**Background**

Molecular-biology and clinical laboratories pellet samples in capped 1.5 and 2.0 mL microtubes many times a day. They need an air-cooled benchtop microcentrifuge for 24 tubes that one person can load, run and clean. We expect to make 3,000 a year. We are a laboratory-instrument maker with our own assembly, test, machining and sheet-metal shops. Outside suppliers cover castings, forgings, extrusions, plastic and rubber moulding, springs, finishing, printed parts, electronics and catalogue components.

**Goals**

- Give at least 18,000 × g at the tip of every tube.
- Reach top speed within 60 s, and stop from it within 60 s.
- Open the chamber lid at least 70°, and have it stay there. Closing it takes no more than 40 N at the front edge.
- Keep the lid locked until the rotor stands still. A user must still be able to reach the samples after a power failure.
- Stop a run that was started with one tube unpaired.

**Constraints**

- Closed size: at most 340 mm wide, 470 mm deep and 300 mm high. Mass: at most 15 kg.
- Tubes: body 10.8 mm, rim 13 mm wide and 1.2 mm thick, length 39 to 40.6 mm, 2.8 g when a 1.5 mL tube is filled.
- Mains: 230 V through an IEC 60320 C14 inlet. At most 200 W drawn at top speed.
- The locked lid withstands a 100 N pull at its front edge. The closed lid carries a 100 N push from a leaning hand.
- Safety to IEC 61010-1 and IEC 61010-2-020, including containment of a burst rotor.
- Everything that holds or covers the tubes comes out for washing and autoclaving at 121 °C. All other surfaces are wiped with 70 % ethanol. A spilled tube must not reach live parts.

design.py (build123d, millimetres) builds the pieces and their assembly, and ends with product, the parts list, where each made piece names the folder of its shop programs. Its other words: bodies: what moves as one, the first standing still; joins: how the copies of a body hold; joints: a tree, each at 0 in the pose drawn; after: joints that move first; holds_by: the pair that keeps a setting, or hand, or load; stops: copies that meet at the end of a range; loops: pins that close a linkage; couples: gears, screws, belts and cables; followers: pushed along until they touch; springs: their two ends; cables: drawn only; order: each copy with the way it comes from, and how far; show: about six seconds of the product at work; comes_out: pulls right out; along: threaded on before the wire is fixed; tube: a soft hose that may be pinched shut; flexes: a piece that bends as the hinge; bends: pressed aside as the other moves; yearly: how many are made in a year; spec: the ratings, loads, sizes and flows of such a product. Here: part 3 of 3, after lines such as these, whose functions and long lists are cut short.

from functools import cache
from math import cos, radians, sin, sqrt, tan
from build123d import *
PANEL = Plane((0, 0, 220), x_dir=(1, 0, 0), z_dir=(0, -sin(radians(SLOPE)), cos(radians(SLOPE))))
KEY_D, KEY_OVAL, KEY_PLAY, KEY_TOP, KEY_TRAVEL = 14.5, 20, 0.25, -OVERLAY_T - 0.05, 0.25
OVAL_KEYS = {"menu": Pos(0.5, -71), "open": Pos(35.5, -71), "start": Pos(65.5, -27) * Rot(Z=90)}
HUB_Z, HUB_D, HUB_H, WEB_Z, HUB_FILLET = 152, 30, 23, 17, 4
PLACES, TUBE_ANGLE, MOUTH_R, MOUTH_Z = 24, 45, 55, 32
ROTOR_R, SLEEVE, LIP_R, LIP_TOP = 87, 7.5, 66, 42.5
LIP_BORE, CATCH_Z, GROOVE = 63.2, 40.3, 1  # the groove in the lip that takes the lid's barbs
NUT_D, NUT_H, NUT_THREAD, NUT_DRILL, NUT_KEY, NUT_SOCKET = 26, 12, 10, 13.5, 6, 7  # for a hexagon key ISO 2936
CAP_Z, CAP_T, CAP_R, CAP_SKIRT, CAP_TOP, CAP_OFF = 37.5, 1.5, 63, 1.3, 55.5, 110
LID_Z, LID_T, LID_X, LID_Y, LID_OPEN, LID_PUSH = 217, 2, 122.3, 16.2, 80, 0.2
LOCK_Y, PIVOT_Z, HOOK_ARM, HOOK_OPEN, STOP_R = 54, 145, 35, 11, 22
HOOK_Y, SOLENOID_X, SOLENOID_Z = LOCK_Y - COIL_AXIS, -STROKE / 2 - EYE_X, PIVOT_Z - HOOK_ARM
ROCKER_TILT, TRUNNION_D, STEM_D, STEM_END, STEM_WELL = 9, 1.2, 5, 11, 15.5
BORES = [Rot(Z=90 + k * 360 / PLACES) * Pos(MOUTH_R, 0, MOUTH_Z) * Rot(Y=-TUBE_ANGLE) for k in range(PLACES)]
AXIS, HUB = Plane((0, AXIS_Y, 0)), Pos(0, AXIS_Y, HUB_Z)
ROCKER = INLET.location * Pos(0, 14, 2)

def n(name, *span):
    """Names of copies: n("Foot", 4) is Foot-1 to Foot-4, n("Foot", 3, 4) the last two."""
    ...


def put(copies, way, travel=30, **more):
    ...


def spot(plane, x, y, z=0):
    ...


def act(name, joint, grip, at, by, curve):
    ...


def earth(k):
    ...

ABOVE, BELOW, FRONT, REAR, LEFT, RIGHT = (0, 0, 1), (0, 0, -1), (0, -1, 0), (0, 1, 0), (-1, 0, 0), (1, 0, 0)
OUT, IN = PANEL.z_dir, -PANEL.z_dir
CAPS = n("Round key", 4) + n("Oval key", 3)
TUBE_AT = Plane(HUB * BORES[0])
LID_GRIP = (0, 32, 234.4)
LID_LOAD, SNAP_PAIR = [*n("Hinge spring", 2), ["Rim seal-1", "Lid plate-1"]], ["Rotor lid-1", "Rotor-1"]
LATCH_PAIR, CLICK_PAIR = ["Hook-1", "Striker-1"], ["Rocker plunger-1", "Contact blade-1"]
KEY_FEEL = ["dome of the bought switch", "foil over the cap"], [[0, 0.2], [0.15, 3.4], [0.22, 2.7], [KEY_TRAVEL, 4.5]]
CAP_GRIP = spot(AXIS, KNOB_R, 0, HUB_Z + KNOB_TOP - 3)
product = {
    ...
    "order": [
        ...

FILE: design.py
        put("Top cover-1", ABOVE, 70), put(n("Deck screw", 4), ABOVE, 70), put("Rim seal-1", ABOVE, 70),
        {"group": "front", "steps": [
            put("Front housing-1", FRONT), put(n("Ledge insert", 2), ABOVE),
            {"group": "display", "steps": [put("Display board-1", OUT), put(n("Key switch", 7) + n("Key button", 7), OUT), put("Display-1", OUT), put(CAPS, OUT),
                                           put(n("Display post", 4), OUT), put(n("Display screw", 4), IN)]},
            put("@display", IN, 180), put(n("Panel screw", 4), OUT), put("Overlay foil-1", OUT), put("Overlay-1", OUT), put("Release plug-1", FRONT)]},
        put("@front", FRONT, 120), put("Side screw-1", LEFT), put("Side screw-2", RIGHT), put(n("Ledge screw", 2), ABOVE, 40),
        put("Rotor-1", ABOVE, 130), put("Rotor nut-1", ABOVE, 100),
        *[put(copy, Plane(place).z_dir, 42) for copy, place in zip(n("Microtube", PLACES), BORES)], put("Rotor lid-1", ABOVE, 100),
        {"group": "hinge", "steps": [put("Hinge bracket-1", REAR), put(earth(6)[0], FRONT), *[put(part, REAR) for part in earth(6)[1:]]]},
        put("@hinge", REAR), put(n("Hinge screw", 4), REAR, 40),
        {"group": "springs", "steps": [put("Spring sleeve-1", REAR), put("Hinge spring-1", LEFT, 50), put("Hinge spring-2", RIGHT, 50)]}, put("@springs", REAR, 70),
        {"group": "lid", "steps": [put("Lid plate-1", ABOVE), put("Lid ring-1", BELOW), put(n("Striker nut", 2), ABOVE), put("Striker-1", BELOW), put(n("Striker screw", 2), BELOW),
                                   put(earth(5)[0], ABOVE), *[put(part, BELOW) for part in earth(5)[1:]],
                                   {"group": "skin", "steps": [put("Lid skin-1", ABOVE), put(n("Lid insert", 6), BELOW)]}, put("@skin", ABOVE), put(n("Lid screw", 6), BELOW)]},
        # The lid is pinned standing open, with the springs nearly slack on their sleeve
        put("@lid", ABOVE, 100, path=[(0, 6, 0), (0, 0, 100)]), put(n("Hinge washer", 2), BELOW, 40), put("Hinge pin-1", RIGHT, 250), put(n("Hinge clip", 2), BELOW),
    ],
    "show": [
        {"light": True, "seconds": 0.2}, {"move": {"open key": KEY_TRAVEL, "hook": HOOK_OPEN}, "seconds": 0.2}, {"move": {"lid": 6, "hook": HOOK_OPEN}, "seconds": 0.2},
        {"move": {"lid": LID_OPEN, "hook": 0, "open key": 0}, "seconds": 0.7},
        {"move": {"rotor lid": CAP_OFF}, "seconds": 0.6}, {"move": {"tube": 45}, "seconds": 0.4}, {"move": {"tube": 0}, "seconds": 0.4},
        {"move": {"spin": 180}, "seconds": 0.8}, {"move": {"rotor lid": 0}, "seconds": 0.6}, {"move": {"lid": 3}, "seconds": 0.6}, {"move": {"lid": 0.2}, "seconds": 0.3},
        {"move": {"lid": 0, "hook": 0}, "seconds": 0.1}, {"move": {"start key": KEY_TRAVEL}, "seconds": 0.2}, {"move": {"spin": 3600, "start key": 0}, "seconds": 1, "steady": True},
    ],
    "spec": {
        "size": [306, 420, 269], "volts": 230, "watts": 170, "rpm": 15000, "rcf": 20627,  # watts at top speed; about 230 while it runs up
        "mates": [["Rotor-1", "tube 1.5 hole"]], "wetted": ["Rotor-1", "Rotor lid-1"], "meets": ["water", "ethanol", "autoclave"], "range_c": [5, 121],
        "work": [{"drive": "plunger", "by": "motor", "out": "hook", "travel": HOOK_OPEN, "rated": 11}],
        "loads": [{"on": "Lid skin-1", "newtons": 100, "way": BELOW, "at": LID_GRIP}, {"on": "Hook-1", "newtons": 100, "way": ABOVE, "at": (0, HOOK_Y, PIVOT_Z + HOOK_ARM)},
                  {"joint": "rotor nut", "newton_metres": 2.5}],
        "acts": [
            act("switch on", "mains", "Mains rocker-1", spot(Plane(ROCKER), 7, 0, 4), ["Rocker spring-1", CLICK_PAIR], [[0, 3.5], [7, 3], [9, 0.9], [11, -0.9], [2 * ROCKER_TILT, -1.3]]),
            act("key press", "open key", "Oval key-2", spot(PANEL, *OVAL_KEYS["open"].position), *KEY_FEEL),
            act("raise lid", "lid", "Lid plate-1", (60, LID_Y + 5, LID_Z), LID_LOAD, [[6, -1.2], [25, -0.2], [45, -0.1], [60, -0.4], [LID_OPEN, -1.2]]) | {"after": {"hook": HOOK_OPEN}},
            act("pull off rotor lid", "rotor lid", "Rotor lid-1", CAP_GRIP, [SNAP_PAIR], [[0, 16], [0.3, 46], [0.6, 7], [1.6, 7], [2, -2], [3, 0.4], [CAP_OFF, 0.4]]),
            act("tube from hole", "tube", "Microtube-1", spot(TUBE_AT, 0, 0, 1.8), [["Microtube-1", "Rotor-1"]], [[0, 0.03], [39, 0.03], [75, 0.02]]),
            act("snap on rotor lid", "rotor lid", "Rotor lid-1", CAP_GRIP, [SNAP_PAIR], [[CAP_OFF, -0.4], [2.7, -0.4], [1.6, 22], [1.4, 7], [0.4, 7], [0.2, -10], [0, -5]]),
            act("lid latch", "lid", "Lid skin-1", LID_GRIP, [*LID_LOAD, "Return spring-1", LATCH_PAIR],
                [[LID_OPEN, 1.3], [40, 0.4], [2.7, 1.7], [2.5, 5], [2.2, 6.5], [1.9, 8], [1.6, 11], [1.4, 3], [0.6, 3], [0.3, 4.4], [0, 10.5]]),  # first the hook's bevel, then the seal
            act("key press", "start key", "Oval key-3", spot(PANEL, *OVAL_KEYS["start"].position), *KEY_FEEL),
            act("rotor fix", "rotor nut", "Rotor nut-1", spot(AXIS, NUT_D / 2, 0, HUB_Z + HUB_H + NUT_H / 2), [["Rotor nut-1", "Rotor-1"]], [[2880, 10], [30, 10], [0, 2500]]),  # run on by its knurl, tightened by key
            act("lift", "rotor", "Rotor-1", spot(AXIS, LIP_R, 0, HUB_Z + CATCH_Z), [], [[0, 8.1], [45, 8.1]]),
        ],
    },
}
